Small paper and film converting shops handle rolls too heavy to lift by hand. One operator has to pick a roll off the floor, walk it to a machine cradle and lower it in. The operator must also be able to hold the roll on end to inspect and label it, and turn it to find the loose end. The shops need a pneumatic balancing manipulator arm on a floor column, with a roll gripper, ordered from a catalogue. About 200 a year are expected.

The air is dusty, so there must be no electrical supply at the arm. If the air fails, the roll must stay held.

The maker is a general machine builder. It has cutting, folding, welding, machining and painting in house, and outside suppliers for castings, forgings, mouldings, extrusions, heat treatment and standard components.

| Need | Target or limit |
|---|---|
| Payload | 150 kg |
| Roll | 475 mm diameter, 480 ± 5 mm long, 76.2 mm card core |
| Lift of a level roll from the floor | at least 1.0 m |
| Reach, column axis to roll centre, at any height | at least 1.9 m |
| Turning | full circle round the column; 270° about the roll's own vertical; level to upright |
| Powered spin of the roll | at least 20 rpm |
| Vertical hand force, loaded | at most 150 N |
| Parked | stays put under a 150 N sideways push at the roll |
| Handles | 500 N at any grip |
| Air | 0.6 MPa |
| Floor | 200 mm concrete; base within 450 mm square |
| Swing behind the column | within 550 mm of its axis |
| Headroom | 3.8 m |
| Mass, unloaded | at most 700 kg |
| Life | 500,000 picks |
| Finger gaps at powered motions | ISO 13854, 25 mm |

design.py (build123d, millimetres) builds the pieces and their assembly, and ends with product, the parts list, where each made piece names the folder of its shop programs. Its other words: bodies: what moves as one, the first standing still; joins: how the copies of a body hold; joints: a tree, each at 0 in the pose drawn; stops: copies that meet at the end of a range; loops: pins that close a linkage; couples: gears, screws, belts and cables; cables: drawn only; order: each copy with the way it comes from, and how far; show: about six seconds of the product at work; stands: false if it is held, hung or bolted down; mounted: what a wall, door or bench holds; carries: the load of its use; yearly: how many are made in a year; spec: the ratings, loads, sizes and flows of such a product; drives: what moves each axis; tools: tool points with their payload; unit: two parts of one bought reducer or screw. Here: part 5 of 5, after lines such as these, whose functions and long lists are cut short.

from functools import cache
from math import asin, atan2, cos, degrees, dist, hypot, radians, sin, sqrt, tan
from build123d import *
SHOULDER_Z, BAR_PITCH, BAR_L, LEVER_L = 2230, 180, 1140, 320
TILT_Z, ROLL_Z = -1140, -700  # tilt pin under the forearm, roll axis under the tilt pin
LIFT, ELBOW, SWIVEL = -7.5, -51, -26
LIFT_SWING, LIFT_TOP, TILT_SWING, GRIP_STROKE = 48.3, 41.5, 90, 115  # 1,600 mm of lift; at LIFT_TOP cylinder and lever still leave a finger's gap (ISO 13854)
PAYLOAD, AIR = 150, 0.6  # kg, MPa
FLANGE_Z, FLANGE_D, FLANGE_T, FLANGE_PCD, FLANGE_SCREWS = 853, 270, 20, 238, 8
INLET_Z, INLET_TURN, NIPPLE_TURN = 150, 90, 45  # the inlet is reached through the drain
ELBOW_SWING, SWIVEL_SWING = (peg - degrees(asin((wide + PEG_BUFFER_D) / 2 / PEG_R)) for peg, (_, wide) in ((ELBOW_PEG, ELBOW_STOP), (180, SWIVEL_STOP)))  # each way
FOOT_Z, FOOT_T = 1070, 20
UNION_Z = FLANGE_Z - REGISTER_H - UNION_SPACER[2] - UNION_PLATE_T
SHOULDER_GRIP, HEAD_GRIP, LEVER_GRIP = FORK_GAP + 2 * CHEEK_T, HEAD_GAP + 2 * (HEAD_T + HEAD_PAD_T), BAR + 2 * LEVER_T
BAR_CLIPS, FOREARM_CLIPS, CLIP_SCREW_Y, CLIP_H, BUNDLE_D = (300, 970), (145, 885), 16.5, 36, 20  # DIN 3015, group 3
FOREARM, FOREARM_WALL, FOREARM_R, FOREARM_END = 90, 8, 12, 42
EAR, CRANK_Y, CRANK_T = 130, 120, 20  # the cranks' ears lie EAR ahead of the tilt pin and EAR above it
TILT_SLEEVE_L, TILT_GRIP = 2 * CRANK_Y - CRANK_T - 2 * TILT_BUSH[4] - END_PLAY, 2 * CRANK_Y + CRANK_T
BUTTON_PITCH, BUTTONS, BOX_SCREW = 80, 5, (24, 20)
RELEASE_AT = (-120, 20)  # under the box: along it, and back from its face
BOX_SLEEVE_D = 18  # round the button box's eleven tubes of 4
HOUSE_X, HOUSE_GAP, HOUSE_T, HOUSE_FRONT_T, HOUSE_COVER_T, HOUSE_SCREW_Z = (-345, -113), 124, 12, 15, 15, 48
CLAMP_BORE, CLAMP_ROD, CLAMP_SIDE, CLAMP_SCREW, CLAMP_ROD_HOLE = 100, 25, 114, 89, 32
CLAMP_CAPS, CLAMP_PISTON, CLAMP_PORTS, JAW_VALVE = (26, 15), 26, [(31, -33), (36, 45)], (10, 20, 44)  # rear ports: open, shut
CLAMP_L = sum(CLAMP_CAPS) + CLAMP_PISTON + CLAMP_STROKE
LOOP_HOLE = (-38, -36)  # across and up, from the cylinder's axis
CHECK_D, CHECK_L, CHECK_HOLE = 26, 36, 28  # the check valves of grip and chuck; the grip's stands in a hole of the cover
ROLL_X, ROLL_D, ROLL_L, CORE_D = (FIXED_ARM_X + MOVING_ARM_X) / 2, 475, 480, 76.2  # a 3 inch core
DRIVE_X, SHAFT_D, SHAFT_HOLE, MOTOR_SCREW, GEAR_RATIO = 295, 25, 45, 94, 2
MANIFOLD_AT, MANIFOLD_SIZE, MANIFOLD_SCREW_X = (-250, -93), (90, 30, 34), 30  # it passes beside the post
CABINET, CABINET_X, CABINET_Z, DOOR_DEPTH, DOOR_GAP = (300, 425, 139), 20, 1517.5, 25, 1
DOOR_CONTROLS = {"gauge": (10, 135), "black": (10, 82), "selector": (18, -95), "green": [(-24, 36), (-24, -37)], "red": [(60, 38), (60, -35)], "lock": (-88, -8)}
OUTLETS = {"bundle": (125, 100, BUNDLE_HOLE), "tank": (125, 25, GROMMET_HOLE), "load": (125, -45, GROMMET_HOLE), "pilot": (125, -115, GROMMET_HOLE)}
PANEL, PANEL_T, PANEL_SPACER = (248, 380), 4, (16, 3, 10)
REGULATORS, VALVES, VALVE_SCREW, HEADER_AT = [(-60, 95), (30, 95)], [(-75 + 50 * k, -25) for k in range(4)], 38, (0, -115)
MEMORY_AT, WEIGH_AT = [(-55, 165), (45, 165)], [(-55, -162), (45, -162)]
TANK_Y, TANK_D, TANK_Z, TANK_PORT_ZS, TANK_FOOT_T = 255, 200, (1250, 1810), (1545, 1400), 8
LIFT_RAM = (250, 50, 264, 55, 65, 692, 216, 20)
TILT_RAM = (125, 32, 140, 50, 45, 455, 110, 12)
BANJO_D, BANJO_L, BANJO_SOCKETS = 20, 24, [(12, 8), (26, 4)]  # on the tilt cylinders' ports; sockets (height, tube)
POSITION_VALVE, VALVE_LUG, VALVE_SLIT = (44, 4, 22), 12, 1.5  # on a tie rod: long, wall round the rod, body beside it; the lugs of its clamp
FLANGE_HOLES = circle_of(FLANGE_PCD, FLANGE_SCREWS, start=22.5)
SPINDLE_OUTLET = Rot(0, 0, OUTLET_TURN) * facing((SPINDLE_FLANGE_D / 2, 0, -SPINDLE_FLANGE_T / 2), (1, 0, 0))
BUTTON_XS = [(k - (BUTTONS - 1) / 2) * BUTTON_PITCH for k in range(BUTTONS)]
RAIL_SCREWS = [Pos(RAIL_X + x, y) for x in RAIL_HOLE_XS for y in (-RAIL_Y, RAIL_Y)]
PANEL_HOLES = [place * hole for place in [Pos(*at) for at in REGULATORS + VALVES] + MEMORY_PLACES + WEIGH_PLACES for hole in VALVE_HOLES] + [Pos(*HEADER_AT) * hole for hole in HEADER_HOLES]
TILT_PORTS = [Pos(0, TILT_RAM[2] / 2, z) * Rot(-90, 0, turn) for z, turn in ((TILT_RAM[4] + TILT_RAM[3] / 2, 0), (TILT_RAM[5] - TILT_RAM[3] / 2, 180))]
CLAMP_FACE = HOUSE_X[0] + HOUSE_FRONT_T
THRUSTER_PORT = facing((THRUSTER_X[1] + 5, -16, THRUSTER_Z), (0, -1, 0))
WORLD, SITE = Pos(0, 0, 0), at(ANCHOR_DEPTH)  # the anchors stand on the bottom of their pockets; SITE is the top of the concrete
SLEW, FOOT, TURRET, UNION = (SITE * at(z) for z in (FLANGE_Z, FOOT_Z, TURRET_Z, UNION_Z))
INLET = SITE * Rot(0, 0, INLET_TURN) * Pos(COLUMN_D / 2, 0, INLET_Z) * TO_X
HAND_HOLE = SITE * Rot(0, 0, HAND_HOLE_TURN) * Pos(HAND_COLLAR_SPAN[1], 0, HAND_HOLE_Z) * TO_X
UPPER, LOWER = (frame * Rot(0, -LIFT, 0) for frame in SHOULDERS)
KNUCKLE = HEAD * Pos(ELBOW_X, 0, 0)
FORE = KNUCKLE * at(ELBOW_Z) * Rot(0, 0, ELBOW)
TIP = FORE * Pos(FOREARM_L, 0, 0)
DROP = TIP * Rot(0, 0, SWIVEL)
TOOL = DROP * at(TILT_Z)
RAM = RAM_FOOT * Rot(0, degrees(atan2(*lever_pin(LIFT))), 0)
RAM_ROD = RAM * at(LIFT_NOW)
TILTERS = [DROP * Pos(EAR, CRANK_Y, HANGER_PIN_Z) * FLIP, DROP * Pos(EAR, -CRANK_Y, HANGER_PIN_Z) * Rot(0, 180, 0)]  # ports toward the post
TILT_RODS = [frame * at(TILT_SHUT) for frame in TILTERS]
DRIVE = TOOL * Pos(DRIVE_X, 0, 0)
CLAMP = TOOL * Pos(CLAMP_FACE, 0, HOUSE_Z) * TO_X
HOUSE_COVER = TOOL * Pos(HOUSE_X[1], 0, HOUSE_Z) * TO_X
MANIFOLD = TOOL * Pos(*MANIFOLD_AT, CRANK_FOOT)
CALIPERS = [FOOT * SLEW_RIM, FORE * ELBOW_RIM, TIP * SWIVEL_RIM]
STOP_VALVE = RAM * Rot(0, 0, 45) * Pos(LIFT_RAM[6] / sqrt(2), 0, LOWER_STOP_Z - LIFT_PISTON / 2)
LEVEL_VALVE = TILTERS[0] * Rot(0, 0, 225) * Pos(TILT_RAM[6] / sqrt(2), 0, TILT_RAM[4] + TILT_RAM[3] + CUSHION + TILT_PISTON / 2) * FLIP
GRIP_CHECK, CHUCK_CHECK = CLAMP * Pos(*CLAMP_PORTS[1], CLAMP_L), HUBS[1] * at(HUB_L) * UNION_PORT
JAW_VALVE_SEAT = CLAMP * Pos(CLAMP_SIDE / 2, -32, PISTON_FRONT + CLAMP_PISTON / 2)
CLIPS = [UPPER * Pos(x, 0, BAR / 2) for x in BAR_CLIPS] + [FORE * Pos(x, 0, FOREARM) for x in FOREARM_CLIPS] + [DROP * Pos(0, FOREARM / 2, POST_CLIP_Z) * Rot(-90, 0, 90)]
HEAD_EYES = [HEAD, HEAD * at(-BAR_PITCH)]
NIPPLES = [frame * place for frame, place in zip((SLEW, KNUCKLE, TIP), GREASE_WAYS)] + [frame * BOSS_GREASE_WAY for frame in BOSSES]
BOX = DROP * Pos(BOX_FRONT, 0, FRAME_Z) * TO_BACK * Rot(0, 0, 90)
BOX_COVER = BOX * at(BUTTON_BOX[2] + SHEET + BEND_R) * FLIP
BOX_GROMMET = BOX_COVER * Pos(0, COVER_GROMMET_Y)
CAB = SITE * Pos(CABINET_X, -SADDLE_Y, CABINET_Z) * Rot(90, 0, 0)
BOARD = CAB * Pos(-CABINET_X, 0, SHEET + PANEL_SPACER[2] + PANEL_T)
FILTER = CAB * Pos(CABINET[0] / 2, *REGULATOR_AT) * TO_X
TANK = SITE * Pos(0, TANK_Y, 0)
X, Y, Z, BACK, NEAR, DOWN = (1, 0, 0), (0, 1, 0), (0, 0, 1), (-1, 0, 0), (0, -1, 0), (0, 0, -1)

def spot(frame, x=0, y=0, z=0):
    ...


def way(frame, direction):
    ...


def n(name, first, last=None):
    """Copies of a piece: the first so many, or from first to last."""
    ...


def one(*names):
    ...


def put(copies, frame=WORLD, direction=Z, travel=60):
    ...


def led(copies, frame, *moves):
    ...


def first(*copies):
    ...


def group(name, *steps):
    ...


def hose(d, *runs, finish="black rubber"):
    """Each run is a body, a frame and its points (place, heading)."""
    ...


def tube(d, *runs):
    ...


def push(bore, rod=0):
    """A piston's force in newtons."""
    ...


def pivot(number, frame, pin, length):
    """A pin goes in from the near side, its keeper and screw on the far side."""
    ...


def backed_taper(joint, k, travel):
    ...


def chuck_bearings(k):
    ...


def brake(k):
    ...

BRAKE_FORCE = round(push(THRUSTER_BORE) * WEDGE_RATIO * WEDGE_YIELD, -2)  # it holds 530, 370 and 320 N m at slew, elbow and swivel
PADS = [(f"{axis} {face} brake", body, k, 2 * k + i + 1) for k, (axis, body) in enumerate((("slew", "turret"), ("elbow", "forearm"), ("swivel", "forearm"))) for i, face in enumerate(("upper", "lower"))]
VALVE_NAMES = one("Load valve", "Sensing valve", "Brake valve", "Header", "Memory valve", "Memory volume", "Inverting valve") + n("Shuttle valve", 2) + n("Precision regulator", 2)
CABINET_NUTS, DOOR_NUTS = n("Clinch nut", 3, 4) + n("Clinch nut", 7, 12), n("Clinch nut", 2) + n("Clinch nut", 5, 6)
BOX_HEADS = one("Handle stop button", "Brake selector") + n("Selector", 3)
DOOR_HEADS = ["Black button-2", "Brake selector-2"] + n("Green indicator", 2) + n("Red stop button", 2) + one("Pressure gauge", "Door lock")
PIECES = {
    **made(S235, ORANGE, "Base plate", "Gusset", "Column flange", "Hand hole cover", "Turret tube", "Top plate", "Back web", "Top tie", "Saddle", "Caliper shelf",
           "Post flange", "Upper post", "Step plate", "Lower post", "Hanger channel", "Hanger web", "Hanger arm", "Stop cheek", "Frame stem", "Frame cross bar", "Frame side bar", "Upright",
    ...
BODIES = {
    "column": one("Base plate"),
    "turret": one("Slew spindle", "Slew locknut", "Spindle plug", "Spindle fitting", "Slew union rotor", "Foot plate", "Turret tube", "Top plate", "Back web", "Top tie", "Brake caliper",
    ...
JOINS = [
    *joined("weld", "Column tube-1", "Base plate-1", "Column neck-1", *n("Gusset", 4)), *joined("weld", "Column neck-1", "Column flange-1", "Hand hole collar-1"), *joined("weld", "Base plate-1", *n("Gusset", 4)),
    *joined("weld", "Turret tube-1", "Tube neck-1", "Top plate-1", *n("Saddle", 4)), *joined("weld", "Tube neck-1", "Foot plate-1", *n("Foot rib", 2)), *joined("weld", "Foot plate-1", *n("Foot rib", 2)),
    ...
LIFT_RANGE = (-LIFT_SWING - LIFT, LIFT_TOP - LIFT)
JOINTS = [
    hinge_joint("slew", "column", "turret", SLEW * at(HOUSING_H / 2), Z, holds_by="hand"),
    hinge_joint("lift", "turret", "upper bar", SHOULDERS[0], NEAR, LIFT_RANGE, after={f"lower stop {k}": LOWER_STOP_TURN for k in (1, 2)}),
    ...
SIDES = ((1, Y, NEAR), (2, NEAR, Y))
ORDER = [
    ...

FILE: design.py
    group("gripper", first("Beam-1"), put("House front-1"), put(n("House side", 2), travel=150), put("Deck plate-1"),
          put("@fixed jaw", direction=DOWN), put(n("Chin plate", 2), direction=DOWN), put("Beam cap-1", TOOL, BACK), put("Beam end plate-1", TOOL, X),
          put("@grip cylinder", TOOL, X, 470), put(n("Grip cylinder screw", 4), TOOL, BACK), put("House cover-1", TOOL, X), put(n("House cover screw", 4), TOOL, X), put("House grommet-1", TOOL, X, 20),
          put("Grip rod nut-1", TOOL, BACK), put(n("Rail", 2), travel=20), put(n("Rail screw", len(RAIL_SCREWS))), put(n("Rail block", 3, 4), TOOL, BACK, 400), put(n("Rail block", 2), TOOL, BACK, 200),
          put("@slide plate", TOOL, BACK, 380), put(n("Block screw", 16)), put("Grip rod nut-2", TOOL, BACK, 20),
          put("@jaw", direction=DOWN, travel=100), put(n("Slide screw", 6)),
          *chuck_bearings(0), put("@drive chuck", TOOL, BACK, 165), put("Hub locknut-1", TOOL, X, 70), put("Key-1", direction=DOWN, travel=15), put(one("Gearbox", "Gearbox output", "Gearbox input"), TOOL, X, 70),
          put(n("Hub plate screw", 4), TOOL, X), put("Coupling-1"), put("@drive shaft", travel=370), put(one("Air motor", "Air motor shaft")), put(n("Motor screw", 4), travel=30),
          put("Manifold-1"), put(n("Manifold screw", 2)), put(n("Bell crank", 2)), put(n("Crank screw", 6), direction=DOWN), put("Ear bush-1", TOOL, Y), put("Ear bush-2", TOOL, NEAR)),
    group("valve panel", first("Valve panel-1"), put(VALVE_NAMES, CAB), put(n("Valve screw", len(PANEL_HOLES)), CAB, Z, 20)),
    group("cabinet", first("Cabinet-1"), put("Lock catch-1", CAB), put(CABINET_NUTS, CAB, BACK, 10), put(n("Grommet", 3) + ["Bundle grommet-1"], CAB, DOWN, 15)),
    group("button box", first("Button box-1"), put(n("Clinch nut", 13, 14), BOX_COVER, NEAR, 10), put(n("Clinch nut", 15, 16), BOX_COVER, Y, 10),
          put(n("Clinch nut", 17, 18), DROP, NEAR, 10), put(n("Clinch nut", 19, 20), DROP, Y, 10), put(BOX_HEADS, DROP, X, 20), put("Black button-1", direction=DOWN, travel=20),
          led("Button valve-6", DROP, (0, 0, 15), (-70, 0, 0)), put(n("Button valve", BUTTONS), DROP, BACK), put("Button cover-1", DROP, BACK, 35),
          put(n("Button cover screw", 2), BOX_COVER, Y, 20), put(n("Button cover screw", 3, 4), BOX_COVER, NEAR, 20), put("Bundle grommet-2", DROP, BACK, 15)),
    group("door", first("Door-1"), put(DOOR_NUTS, CAB, BACK, 10), put(DOOR_HEADS, CAB, Z, 20), put(n("Button valve", 7, 13) + ["Lock cam-1"], CAB, DOWN, 30)),
    first(*n("Anchor bolt", 8)), put("@column"), put(n("Anchor washer", 8)), put(n("Anchor nut", 8)),
    put("@slew unit", travel=160), *(led(name, place, (0, 0, -50), (100, 0, 0)) for name, place in zip(n("Flange screw", FLANGE_SCREWS), FLANGE_HOLES)),
    put("Hand hole cover-1", HAND_HOLE, Z, 20), put(n("Hand hole screw", 4), HAND_HOLE, Z, 20), *brake(1),
    put(n("Cylinder bracket", 2)), put(n("Bracket screw", 4), direction=DOWN),
    put("@lower bar", direction=X, travel=160), *pivot(2, WORLD, "Shoulder pin-2", SHOULDER_GRIP),
    put("@upper bar", UPPER, X, 480), *pivot(1, WORLD, "Shoulder pin-1", SHOULDER_GRIP),
    put("@head", direction=X, travel=100), *pivot(3, WORLD, "Head pin-1", HEAD_GRIP), *pivot(4, WORLD, "Head pin-2", HEAD_GRIP),
    put("@lift cylinder", direction=BACK, travel=200), put(n("Rod end spacer", 2), direction=BACK, travel=90), *pivot(5, WORLD, "Head pin-3", HEAD_GRIP), *pivot(6, WORLD, "Lever pin-1", LEVER_GRIP),
    put("@forearm", travel=200), *backed_taper("Elbow", 1, 60), put("Elbow tab washer-1", direction=DOWN), put("Elbow locknut-1", direction=DOWN), put("Elbow end cap-1", direction=DOWN), *brake(2),
    put("@post", direction=DOWN, travel=140), *backed_taper("Swivel", 2, 50), put("Swivel tab washer-1"), put("Swivel locknut-1"), put("Swivel cap-1"), put(n("Swivel cap screw", 4)), *brake(3),
    *[step for k, out, inward in SIDES for step in (
        led(f"@tilt cylinder {k}", TOOL, (0, 0, -580), 250 * Vector(out)), put(f"Hanger pin-{k}", TOOL, out, 100), put(f"Hanger circlip-{k}", TOOL, inward, 15),
        led([f"Tilt check valve-{k}", f"Tilt banjo-{k}"], TOOL, 12 * Vector(inward), (100, 0, 0)))],
    put("@button box", DROP, X, 80), put(n("Button box screw", 2), DROP, Y), put(n("Button box screw", 3, 4), DROP, NEAR),
    led("@gripper", TOOL, (-130, 0, 0), (0, 0, -60)), *pivot(7, TOOL, "Tilt pin-1", TILT_GRIP),
    *[step for k, out, inward in SIDES for step in (put(f"Clevis pin-{k}", TOOL, out, 100), put(f"Clevis circlip-{k}", TOOL, inward, 15))],
    put("@cabinet", CAB), put(n("Panel spacer", 4), CAB, Z, 150), led("@valve panel", CAB, (0, 0, 20), (15, 0, 0), (0, 0, 130)), put(n("Cabinet screw", 4), CAB), put("Filter regulator-1", FILTER), put(n("Filter screw", 4), FILTER, Z, 20),
    led("@door", CAB, (12, 0, 0), (0, 0, 60)), put(n("Door hinge", 2), FILTER), put(n("Hinge screw", 8), FILTER, Z, 20), put("Reservoir-1", direction=Y), put(n("Reservoir screw", 4), direction=Y, travel=30),
    *(put(name, CLIPS[k // 2]) for k, name in enumerate(n("Hose clip half", 2 * len(CLIPS)))), put(n("Clip screw", 4), UPPER), put(n("Clip screw", 5, 8)), put(n("Clip screw", 9, 10), CLIPS[4]),
    *(put(name, place, Z, 20) for name, place in zip(n("Grease nipple", 3), NIPPLES)),
    {**led("Roll-1", TOOL, (-GRIP_STROKE / 2, 0, 0), (0, -350, 0)), "aside": {name: way(TOOL, (-GRIP_STROKE, 0, 0)) for name in BODIES["jaw"] + BODIES["idle chuck"]}},
]

# The bundle runs on the far side of turret and head, with a loop at each joint. Its last loop ends in a clip on the upper post, above the tilted gripper
(SENSING_X, VALVE_Y), (SHUTTLE_X, _), (LOAD_X, _), (BRAKE_X, _) = VALVES
TANK_WAY, BUNDLE_WAY = (BOARD * Pos(OUTLETS[name][0] + CABINET_X, OUTLETS[name][1], -PANEL_T - PANEL_SPACER[2]) for name in ("tank", "bundle"))
RELAY_PORTS = RAM * Pos(0, LIFT_RAM[2] / 2 + 44, LIFT_RAM[5] - 335)
(MEMORY_X, MEMORY_Y), (VOLUME_X, _), (WEIGH_X, WEIGH_Y), (INVERTER_X, _) = MEMORY_AT + WEIGH_AT
LOOM_X, LOOM_Z, BUNDLE_Z, MOUTH_Z = 125, 118, FOREARM + CLIP_H / 2, 25
# Where each tube lies in the bundle's mouth and in the two signal grommets
IN_BUNDLE = {"tool air": (-5, 0), "brake air": (3, 0), "fill": (-2.5, -6.5), "bleed": (2, -7), "enable back": (6, -5), "enable out": (-2.5, 6.5), "brake pilot": (2, 7), "release": (6, 5)}
IN_GROMMET = {"load": {"cylinder": (0, 3.5), "sensed": (-3, -3), "release": (3, -3)}, "pilot": {"blocking": (-1.5, -5.2), "relay": (-5, 0), "pressure": (-1.5, 5.2), "brake": (4.5, 0)}}


def over(start, *points):
    """From one port (place, heading), over free places, to another."""
    *free, end = points
    places = [start[0], *free, end[0]]
    return [start, *((place, Vector(after) - Vector(before)) for before, place, after in zip(places, places[1:], places[2:])), end]


def through_clip(body, k):
    return body, CLIPS[k], ((-20, 0, CLIP_H / 2), X), ((20, 0, CLIP_H / 2), X)


def to_caliper(body, k):
    return body, CALIPERS[k] * THRUSTER_PORT, ((0, 0, 6), DOWN), ((0, 0, 0), DOWN)


def to_banjo(k, port, socket, heading=Y):
    return ("far tilt cylinder", "near tilt cylinder")[k], TILTERS[k] * TILT_PORTS[port], ((0, -BANJO_L, BANJO_SOCKETS[socket][0]), heading)


def on_panel(d, *points):
    return tube(d, ("turret", BOARD, *points))


def jumper(d, *points):
    return on_panel(d, *over(*points))


def mouth(name):
    (x, y, _), (dx, dy) = OUTLETS["bundle"], IN_BUNDLE[name]
    return (x + CABINET_X + dx, y + dy, MOUTH_Z), DOWN


def leaving(outlet, name, *points):
    """A tube's run in the cabinet, and out through a grommet in its back."""
    (x, y, _), (dx, dy) = OUTLETS[outlet], IN_GROMMET[outlet][name]
    place = (x + CABINET_X + dx, y + dy)
    return "turret", BOARD, *over(*points, ((*place, -PANEL_T), DOWN)), ((*place, -54), DOWN)


def to_relay(k, name, *points):
    """Three signal tubes pass behind the turret one above the other, k = -1, 0 and 1."""
    return tube(4, leaving("pilot", name, *points), ("turret", SITE, ((140, 20, 1410 + 6 * k), Y), ((30, 128, 1420 + 6 * k), BACK), ((-215, 165 + 15 * k, 1420 + 6 * k), (-1, 0.3, 0))),
                ("lift cylinder", RELAY_PORTS, ((18, 22 * k, -12), Z), ((18, 22 * k, 0), Z)))


def to_stop_valve(k, name, *points):
    return tube(4, leaving("load", name, *points), ("turret", SITE, ((130 + 24 * k, 20, 1485), Y), ((30, 120 + 8 * k, 1490), BACK), ((-130, 120 + 8 * k, 1500), (-1, 0, 0.5))),
                ("lift cylinder", STOP_VALVE, ((0, 19 + 8 * k, -POSITION_VALVE[0] / 2), Z)))


def door_branch(place, end):
    x, y = place
    return on_panel(4, ((x + CABINET_X + 13, y, LOOM_Z), X), ((end, y, LOOM_Z), X))


def to_tilt(k, port, z, *points):
    """Each port of the tilt cylinders has a tube of its own from the island's side, which passes between post and tie rod."""
    return tube(8, ("post", DROP, ((38, 64, z), X), *points), to_banjo(k, port, 0))


SUPPLY = [
    # The column's hose has a turn of slack, so that its end comes out of the hand hole
    tube(12, ("column", INLET, ((0, 0, 20), DOWN), ((0, 0, -30), DOWN)),
         ("column", SITE, ((0, 0, INLET_Z + 70), Z), *((spot(Rot(0, 0, 90 * k), 45, 0, 340 + 55 * k), way(Rot(0, 0, 90 * k), (0, 1, 0.9))) for k in range(5)), ((0, 0, UNION_Z - 110), Z), ((0, 0, UNION_Z - 70), Z))),
    tube(12, ("turret", FOOT * SPINDLE_OUTLET, ((0, 0, 24), Z), ((0, 0, 45), Z)), ("turret", SITE, ((162, 93, FOOT_Z + 45), Z), ((185, 65, 1320), (0.15, -0.3, 1))),
         ("turret", FILTER, ((140, 0, 48), BACK), ((50, 0, 48), BACK))),
    tube(10, ("turret", FILTER, ((0, 0, -18), DOWN)), ("turret", BOARD, ((110, -85, 47.5), (-0.7, -1.3, -1)), ((67, -115, 25), BACK))),
    tube(10, ("turret", BOARD, ((40, -108, 40), Z), ((62, -76, 79), (1, 1.4, 0)), ((120, -5, 79), (1, 1.2, 0))), ("turret", TANK_WAY, ((0, 0, 52), DOWN), ((0, 0, -40), DOWN)),
         ("turret", TANK, ((180, -57, TANK_PORT_ZS[0]), Y), ((123, 0, TANK_PORT_ZS[0]), BACK), ((110, 0, TANK_PORT_ZS[0]), BACK))),
    tube(12, ("turret", TANK, ((-110, 0, TANK_PORT_ZS[1]), BACK), ((-125, 0, TANK_PORT_ZS[1]), BACK), ((-247, -38, TANK_PORT_ZS[1]), (-0.8, -0.5, 0.3))), ("lift cylinder", RELAY_PORTS, ((-18, 0, 0), Z))),
]
BALANCE = [
    on_panel(6, ((-67, -115, 26), BACK), ((-110, -72, 26), Y), ((-110, 68, 26), Y), ((-83, 95, 26), X)),
    on_panel(6, ((-37, 95, 26), X), ((7, 95, 26), X)),
    *[on_panel(d, ((x, y - 29, 26), NEAR), ((to, 4, 26), NEAR)) for d, (x, y), to in zip((4, 6), REGULATORS, (SHUTTLE_X, LOAD_X))],
    on_panel(4, ((SENSING_X - 15, -15, 34), BACK), ((-106, 15, 42), Y), ((-106, 135, 42), Y), ((MEMORY_X - 29, MEMORY_Y, 34), X)),
    on_panel(4, ((MEMORY_X + 29, MEMORY_Y, 23), X), ((VOLUME_X - 29, MEMORY_Y, 23), X)),
    on_panel(4, ((VOLUME_X - 20, MEMORY_Y, 43), Z), ((-5, 135, 64), (-0.4, -1, 0)), ((-18, 25, 64), NEAR), ((SHUTTLE_X, -8, 42), DOWN)),
    tube(6, leaving("load", "cylinder", ((LOAD_X, VALVE_Y, 42), Z), (40, -27, 65), (68, -31, 61)),
         ("turret", SITE, ((142, 20, 1465), Y), ((30, 140, 1452), BACK), ((-215, 200, 1442), (-1, 0.2, 0))), ("lift cylinder", RELAY_PORTS, ((-18, 22, -12), Z), ((-18, 22, 0), Z))),
    to_relay(0, "relay", ((SHUTTLE_X, -54, 26), NEAR), (17, -79, 23), (83, -98, 18), (128, -111, 13)),
    to_relay(1, "pressure", ((SENSING_X, -35, 42), Z), (3, -60, 53), (71, -83, 34), (103, -95, 22)),
    jumper(8, ((-20, -108, 40), Z), (20, -56, 85), (69, 9, 76), (111, 63, 69), mouth("tool air")),
    on_panel(10, ((LOOM_X, 140, LOOM_Z), NEAR), ((LOOM_X, -100, LOOM_Z), NEAR), ((75, -140, 112), (-1, 0.1, -0.2)), ((12, -122, 40), DOWN)),
    *[door_branch(place, LOOM_X - 5) for place in (DOOR_CONTROLS["gauge"], DOOR_CONTROLS["black"], DOOR_CONTROLS["selector"], *DOOR_CONTROLS["red"])],
    *[door_branch(green, red[0] + CABINET_X - 13) for green, red in zip(DOOR_CONTROLS["green"], DOOR_CONTROLS["red"])],
]
LOGIC = [
    # Fill and bleed, to the load valve's two pilots and on to the second shuttle valve
    jumper(4, ((LOAD_X + 6, -3, 42), Z), (67, 28, 63), (107, 63, 50), mouth("fill")),
    jumper(4, ((LOAD_X + 6, -47, 42), Z), (59, -31, 71), (95, 17, 60), (119, 51, 50), mouth("bleed")),
    jumper(4, ((LOAD_X - 6, -3, 42), Z), (-6, -64, 64), (-21, -109, 66), ((WEIGH_X + 22, WEIGH_Y, 42), DOWN)),
    jumper(4, ((LOAD_X - 6, -47, 42), Z), (-7, -80, 70), (-42, -121, 66), ((WEIGH_X - 22, WEIGH_Y, 42), DOWN)),
    # Weigh, to the pilots of memory valve and inverting valve
    jumper(4, ((WEIGH_X, WEIGH_Y, 42), Z), (-51, -127, 69), (-41, 89, 75), (-46, 129, 67), ((MEMORY_X, MEMORY_Y + 5, 42), DOWN)),
    on_panel(4, ((WEIGH_X + 29, WEIGH_Y, 26), X), ((INVERTER_X - 29, WEIGH_Y, 26), X)),
    # Enable, from the door to the handles, back to the inverting valve and on to the blocking valve
    jumper(4, ((LOOM_X - 2.5, 140, LOOM_Z), Y), (118, 157, 109), (119, 157, 90), mouth("enable out")),
    jumper(4, ((INVERTER_X, WEIGH_Y, 42), Z), (93, -116, 61), (132, -67, 57), (153, 38, 47), mouth("enable back")),
    to_relay(-1, "blocking", ((INVERTER_X + 29, WEIGH_Y, 26), X), (98, -150, 21)),
    # Release, from the bleed line through sensing valve, stop valve and level valve
    jumper(4, ((WEIGH_X - 29, WEIGH_Y, 14), BACK), (-105, -131, 14), (-88, -88, 14), ((SENSING_X, -54, 14), Y)),
    to_stop_valve(0, "sensed", ((SENSING_X, 4, 14), Y), (-30, 25, 16), (85, 9, 21), (105, -9, 20)),
    to_stop_valve(1, "release", (mouth("release")[0], Z), (153, 97, 39), (158, 79, 40), (153, 0, 21)),
    *[tube(4, ("far tilt cylinder", LEVEL_VALVE, ((0, 15 + 8 * k, -POSITION_VALVE[0] / 2), DOWN)), ("post", DROP, ((40 - 12 * k, 150, -590), (-0.2, -1, -1)), ((24 - 12 * k, 96, -605), NEAR))) for k in (0, 1)],
]
BRAKE_LINES = [
    on_panel(6, ((60, -99, 30), Y), ((BRAKE_X, -54, 30), Y)),
    jumper(4, ((LOOM_X + 2.5, 140, LOOM_Z), Y), (135, 156, 111), (145, 155, 93), mouth("brake pilot")),
    on_panel(4, ((LOOM_X - 5, -12, LOOM_Z), (-1, 0, -0.5)), ((BRAKE_X, VALVE_Y, 42), DOWN)),
    jumper(6, ((BRAKE_X, 4, 26), Y), (97, 38, 37), (126, 70, 49), (142, 90, 46), mouth("brake air")),
    hose(6, leaving("pilot", "brake", ((BRAKE_X, -45, 42), Z), (87, -59, 67), (112, -85, 59)),
         ("turret", SITE, ((135, 30, 1290), (-0.3, 1, -1)), ((0, 135, 1180), (-1, 0, -0.5)), ((-205, 145, 1075), (-1, -0.3, -0.8))), to_caliper("turret", 0)),
    hose(6, ("forearm", FORE, ((185, -13, BUNDLE_Z), (0.5, -1, 0)), ((208, -66, 40), DOWN)), to_caliper("forearm", 1)),
    hose(6, ("forearm", FORE, ((915, -14, BUNDLE_Z), (1, -0.3, 0))), ("forearm", TIP, ((-170, -60, 85), (1, -0.2, -0.25)), ((0, -78, 35), (1, 0, -0.35)), ((160, -70, -25), (1, 0.4, -0.3))), to_caliper("forearm", 2)),
]
TOOL_LINES = [
    hose(BUNDLE_D, ("turret", BUNDLE_WAY, ((0, 0, MOUTH_Z + PANEL_T + PANEL_SPACER[2]), DOWN), ((0, 0, -60), DOWN)), ("turret", SITE, ((127, 139, 1823), (-0.3, 0.3, 0.9)), ((48, 153, 2131), (0.3, -0.3, 0.9))),
         ("upper bar", UPPER, ((140, 82, 37), (0.6, -0.7, 0.4))), through_clip("upper bar", 0), through_clip("upper bar", 1),
         ("upper bar", UPPER, ((1073, 58, 52), (0.4, 0.9, -0.1))), ("head", KNUCKLE, ((-155, 201, 9), (0, 1, 0.1)), ((-160, 284, 84), (0, 0.2, 1))),
         ("forearm", FORE, ((-155, 19, 148), (0.9, -0.4, 0.1)), ((0, 0, 135), (1, 0, -0.2))), through_clip("forearm", 2), through_clip("forearm", 3),
         ("forearm", FORE, ((993, 60, 110), (0.4, 0.9, 0)), ((1079, 247, 26), (0.7, 0, -0.7))), ("post", DROP, ((-6, 86, -152), (0.2, -0.3, -0.9))),
         through_clip("post", 4), ("post", DROP, ((-4, 75, -335), DOWN), ((-18, 78, -500), DOWN), ((-18, 78, -561), DOWN))),
    to_tilt(0, 0, -580, ((79, 50, -568), (0.8, -0.3, 0.5))),
    to_tilt(1, 0, -605, ((88, 39, -594), (0.6, -0.7, 0.4)), ((123, -26, -529), (0.2, -0.4, 0.9))),
    to_tilt(0, 1, -660, ((78, 51, -667), (0.9, -0.3, -0.3))),
    to_tilt(1, 1, -635, ((87, 39, -646), (0.6, -0.7, -0.4)), ((120, -21, -696), (0.3, -0.5, -0.8))),
    *[tube(4, to_banjo(k, 0, 1, NEAR), to_banjo(k, 1, 1)) for k in (0, 1)],

    hose(BOX_SLEEVE_D, ("post", DROP, ((8, 72, -679), DOWN), ((10, 72, -770), (0.1, 0, -1)), ((70, 56, -846), (1, -0.45, -0.3)), ((180, 5, -851), (1, -0.2, 0)), ((250, 0, -855), (1, 0, -0.2))),
         ("post", BOX_GROMMET, ((0, 0, 1), (0, -0.25, 1)), ((0, -4, 22), (0, -0.15, 1)))),
    *[tube(4, ("post", BOX, ((x + 13, -6, 31), X), ((x + BUTTON_PITCH - 13, -6, 31), X))) for x in BUTTON_XS[:-1]],
    tube(4, ("post", BOX, ((RELEASE_AT[0] + 13, 19, 25), X), ((BUTTON_XS[1] - 13, 9, 25), X))),
    hose(BUNDLE_D, ("post", DROP, ((-20, 80, -679), DOWN), ((-18, 85, -871), (0.6, 0.2, -0.8)), ((104, 61, -980), (0.4, -0.7, -0.6))), ("post", TOOL, ((58, -60, 27), (-0.1, -0.3, -0.9))),
         ("gripper", TOOL, ((110, -96, -120), (0, 0.1, -1)), ((40, -50, -207), (-1, 0.5, -0.1))), ("gripper", HOUSE_COVER * Pos(-LOOP_HOLE[1], LOOP_HOLE[0]), ((0, 0, 25), DOWN), ((0, 0, -4), DOWN))),
    # The grip's opening line, its pilot to the check valve, and the shutting line
    tube(6, ("gripper", CLAMP, ((*CLAMP_PORTS[0], HOUSE_X[1] - CLAMP_FACE - 4), DOWN), ((*CLAMP_PORTS[0], CLAMP_L), DOWN))),
    tube(4, ("gripper", CLAMP * Pos(*CLAMP_PORTS[0], CLAMP_L), ((0, 3, CHECK_L - 4), Y)), ("gripper", GRIP_CHECK, ((0, -CHECK_D / 2, CHECK_L - 4), Y))),
    tube(6, ("gripper", TOOL, ((-35, -33, -194), (-0.3, 1, 0)), ((-52, 22, -193), (-0.6, 1, 0))), ("gripper", GRIP_CHECK, ((0, 0, CHECK_L), DOWN))),
    *[tube(4, ("gripper", JAW_VALVE_SEAT, ((JAW_VALVE[0] / 2, y, JAW_VALVE[2] / 2), Z), ((7, y, 42), Z), ((-6, y - 1, 55), (-1, -0.2, 0)), ((-16, y - 4, 57), (-1, -0.3, 0.4)))) for y in (-3, 3)],
    # The chuck's air and its check valve's pilot, to the manifold
    *[tube(d, ("gripper", TOOL, ((-25 - dx, -56, -196), (-1, -0.8, 0.2)), ((-58 - dx, -90, -140), Z), ((-62 - dx, -93, -95), (-0.3, 0, 1)), ((-115, -93, -53 - dx), BACK)),
           ("gripper", MANIFOLD, ((MANIFOLD_SIZE[0] / 2, 0, 22 - dx), BACK))) for d, dx in ((8, 0), (4, 10))],
    *[tube(8, ("gripper", TOOL, ((-70 - dx, -30, -200), (0, 1, -0.2)), ((-60 - dx, 62, -212), (0.3, 1, -0.2)), ((10, 86, z), X), ((215, 86, z), X)), ("gripper", DRIVE, ((dx, 95, -150), Z), ((dx, 49, -95), NEAR)))
      for dx, z in ((-10, -238), (10, -250))],
    hose(30, ("gripper", MANIFOLD, ((-MANIFOLD_SIZE[0] / 2, 0, MANIFOLD_SIZE[2] / 2), BACK)), ("gripper", TOOL, ((-460, -93, -48), BACK)),
         ("jaw", TOOL, ((-690, -55, -100), (-1, 0.3, -0.5)), ((-822, 0, -290), DOWN), ((-765, 0, -520), (0.25, 0, -1))), ("jaw", CHUCK_CHECK, ((0, 0, CHECK_L), DOWN))),
]

product = {
    "name": "Pneumatic balancing manipulator arm, 150 kg, with roll gripper",
    "yearly": 200,
    "pieces": PIECES,
    "bodies": BODIES,
    "joins": JOINS,
    "joints": JOINTS,
    "stops": [
        *[{"joint": "elbow", "at": round(end - ELBOW, 2), "between": ["Elbow stop-1", f"Elbow peg buffer-{k}"]} for k, end in enumerate((-ELBOW_SWING, ELBOW_SWING), 1)],
        *[{"joint": "swivel", "at": round(end - SWIVEL, 2), "between": ["Swivel stop-1", "Swivel peg buffer-1"]} for end in (-SWIVEL_SWING, SWIVEL_SWING)],
        {"joint": "tilt", "at": 0, "between": ["House cover-1", "Level screw-1"]},
        *[{"joint": "lift", "at": round(end, 2), "between": pair} for end, pair in zip(LIFT_RANGE, (["Lift piston rod-1", "Lower buffer-1"], ["Lift piston rod-1", "Lift buffer-1"]))],
    ],
    "loops": [
        {"between": ["lower bar", "head"], "at": spot(HEAD_EYES[1]), "axis": list(Y)},
        {"between": ["lift rod", "upper bar"], "at": spot(RAM_ROD), "axis": list(Y)},
        *[{"between": [f"{name} tilt rod", "gripper"], "at": spot(frame), "axis": way(TOOL, Y)} for name, frame in zip(("far", "near"), TILT_RODS)],
    ],
    "couples": [{"follows": "drive shaft", "drive": "roll turn", "ratio": GEAR_RATIO, "between": ["Gearbox input-1", "Gearbox output-1"], "unit": True}],
    # Slew, elbow and swivel are moved by hand and held by their brakes.
    # Lift, tilt and grip have no brake: valves trap their air when the supply fails.
    "drives": [
        {"joint": "lift", "by": ["Lift cylinder-1", "Lift piston rod-1"], "rated": round(push(*LIFT_RAM[:2]) * LEVER_L / 1000, -2), "peak": round(push(*LIFT_RAM[:2]) * LEVER_L / 1000, -2), "speed": 15},
        {"joint": "tilt", "by": ["Tilt cylinder-1", "Tilt piston rod-1"], "rated": round(2 * push(TILT_RAM[0]) * EAR / 1000, -2), "peak": round(2 * push(TILT_RAM[0]) * EAR / 1000, -2), "speed": 20},
        {"joint": "grip", "by": ["Grip cylinder-1", "Grip piston rod-1"], "rated": round(push(CLAMP_BORE, CLAMP_ROD), -2), "peak": round(push(CLAMP_BORE, CLAMP_ROD), -2), "speed": 60},
        {"joint": "roll turn", "by": ["Air motor-1", "Air motor shaft-1"], "rated": 38, "peak": 57, "speed": 180},
        *[{"joint": name, "by": [f"Brake caliper-{k + 1}", f"Brake piston-{piston}"], "rated": BRAKE_FORCE, "peak": BRAKE_FORCE, "speed": 5} for name, _, k, piston in PADS],
    ],
    "tools": [{"on": "Drive chuck-1", "at": spot(TOOL, ROLL_X, 0, ROLL_Z), "payload_kg": PAYLOAD}],
    "carries": [{"on": ["Drive chuck-1", "Air chuck-1"], "newtons": 10 * PAYLOAD}],
    # Shop air at 0.6 MPa is the only supply, 250 normal litres a cycle; there is nothing electric.
    # Supply: column inlet, slew union, filter regulator with shut-off, header with non-return valve, reservoir, relay valve, rod side of the lift cylinder.
    # Balance: the relay follows the first shuttle valve, which passes the higher of the first precision regulator (the empty arm) and the memory volume.
    #   The arm weighs its load. The load selector's two lines, fill and bleed, each pilot one end of the load valve, and the second shuttle valve joins
    #   them into one signal. This opens the memory valve, between memory volume and cylinder, and shuts the inverting valve, which vents the pilot of the
    #   relay's blocking valve. The load valve alone then fills or bleeds the cylinder through its throttles: the tool moves at 50 mm/s, and the
    #   pressure is what the hanging weight asks. Let go, the memory valve traps that pressure and the arm floats, with any roll or with none.
    # Take: the selector shuts the jaw. Only the jaw valve, open where the jaw stands shut on a roll, passes it on to the air chuck and the fill
    #   line; the load valve fills from the second precision regulator, set for 150 kg.
    # Set down: the selector feeds the bleed line. That reaches the release button, which the other hand presses, through three valves in a row:
    #   the sensing valve, open once the cylinder's pressure has fallen to the empty arm's; the stop valve, shut while the piston is within 5 mm
    #   of the lower stop; and the level valve, open only with the gripper level. So the roll is let go only if it is what the arm rests on.
    #   The overspeed valve, on the cylinder's port, shuts at 0.6 m/s of the tool: when a roll is lost or a tube bursts.
    # Brakes: header, brake valve, and by air the slew caliper and, through the bundle, the elbow and swivel calipers.
    # Tool: bundle, valve island (piloted from the button box), tilt cylinders, and through the loop grip cylinder, jaw valve, air motor and air chuck.
    #   A check valve is screwed into the port that holds the load on each tilt cylinder, the grip cylinder and the chuck's union; only pressure
    #   in the opposite line opens it, so a burst tube lets nothing go.
    # Stop: the enable line runs through the door's two red buttons and, by the bundle, the one at the handles, and back to the inverting valve; any of them
    #   vents it. The relay's blocking valve shuts, the button box goes dead, the checks trap the air in grip and tilt, and the brake valve, open without
    #   its pilot, sets the brakes from the reservoir. The brake selectors, at the handles and on the door, vent that pilot alone.
    "cables": SUPPLY + BALANCE + LOGIC + BRAKE_LINES + TOOL_LINES,
    "order": ORDER,
    "show": [
        {"move": {"lift": 35}, "seconds": 1.5},
        {"move": {"slew": 40, "elbow": -25, "swivel": 50}, "seconds": 1.5},
        {"move": {"tilt": 90}, "seconds": 1.5},
        {"move": {"tilt": 0, "roll turn": 180, "slew": 0, "elbow": 0, "swivel": 0}, "seconds": 1.5},
        {"move": {"lift": -6}, "seconds": 1},
        {"move": {"grip": GRIP_STROKE}, "seconds": 0.7},
    ],
    "stands": False,
    "mounted": n("Anchor bolt", 8) + ["Base plate-1"],
    "spec": {
        "grams": 580000,
        "flows": [{"of": "air", "bar": 10 * AIR, "in": spot(UNION, z=-60), "out": spot(FOOT * SPINDLE_OUTLET, z=15), "bore": 9}],
        "loads": [{"in": "Reservoir-1", "bar": 10}],
    },
}
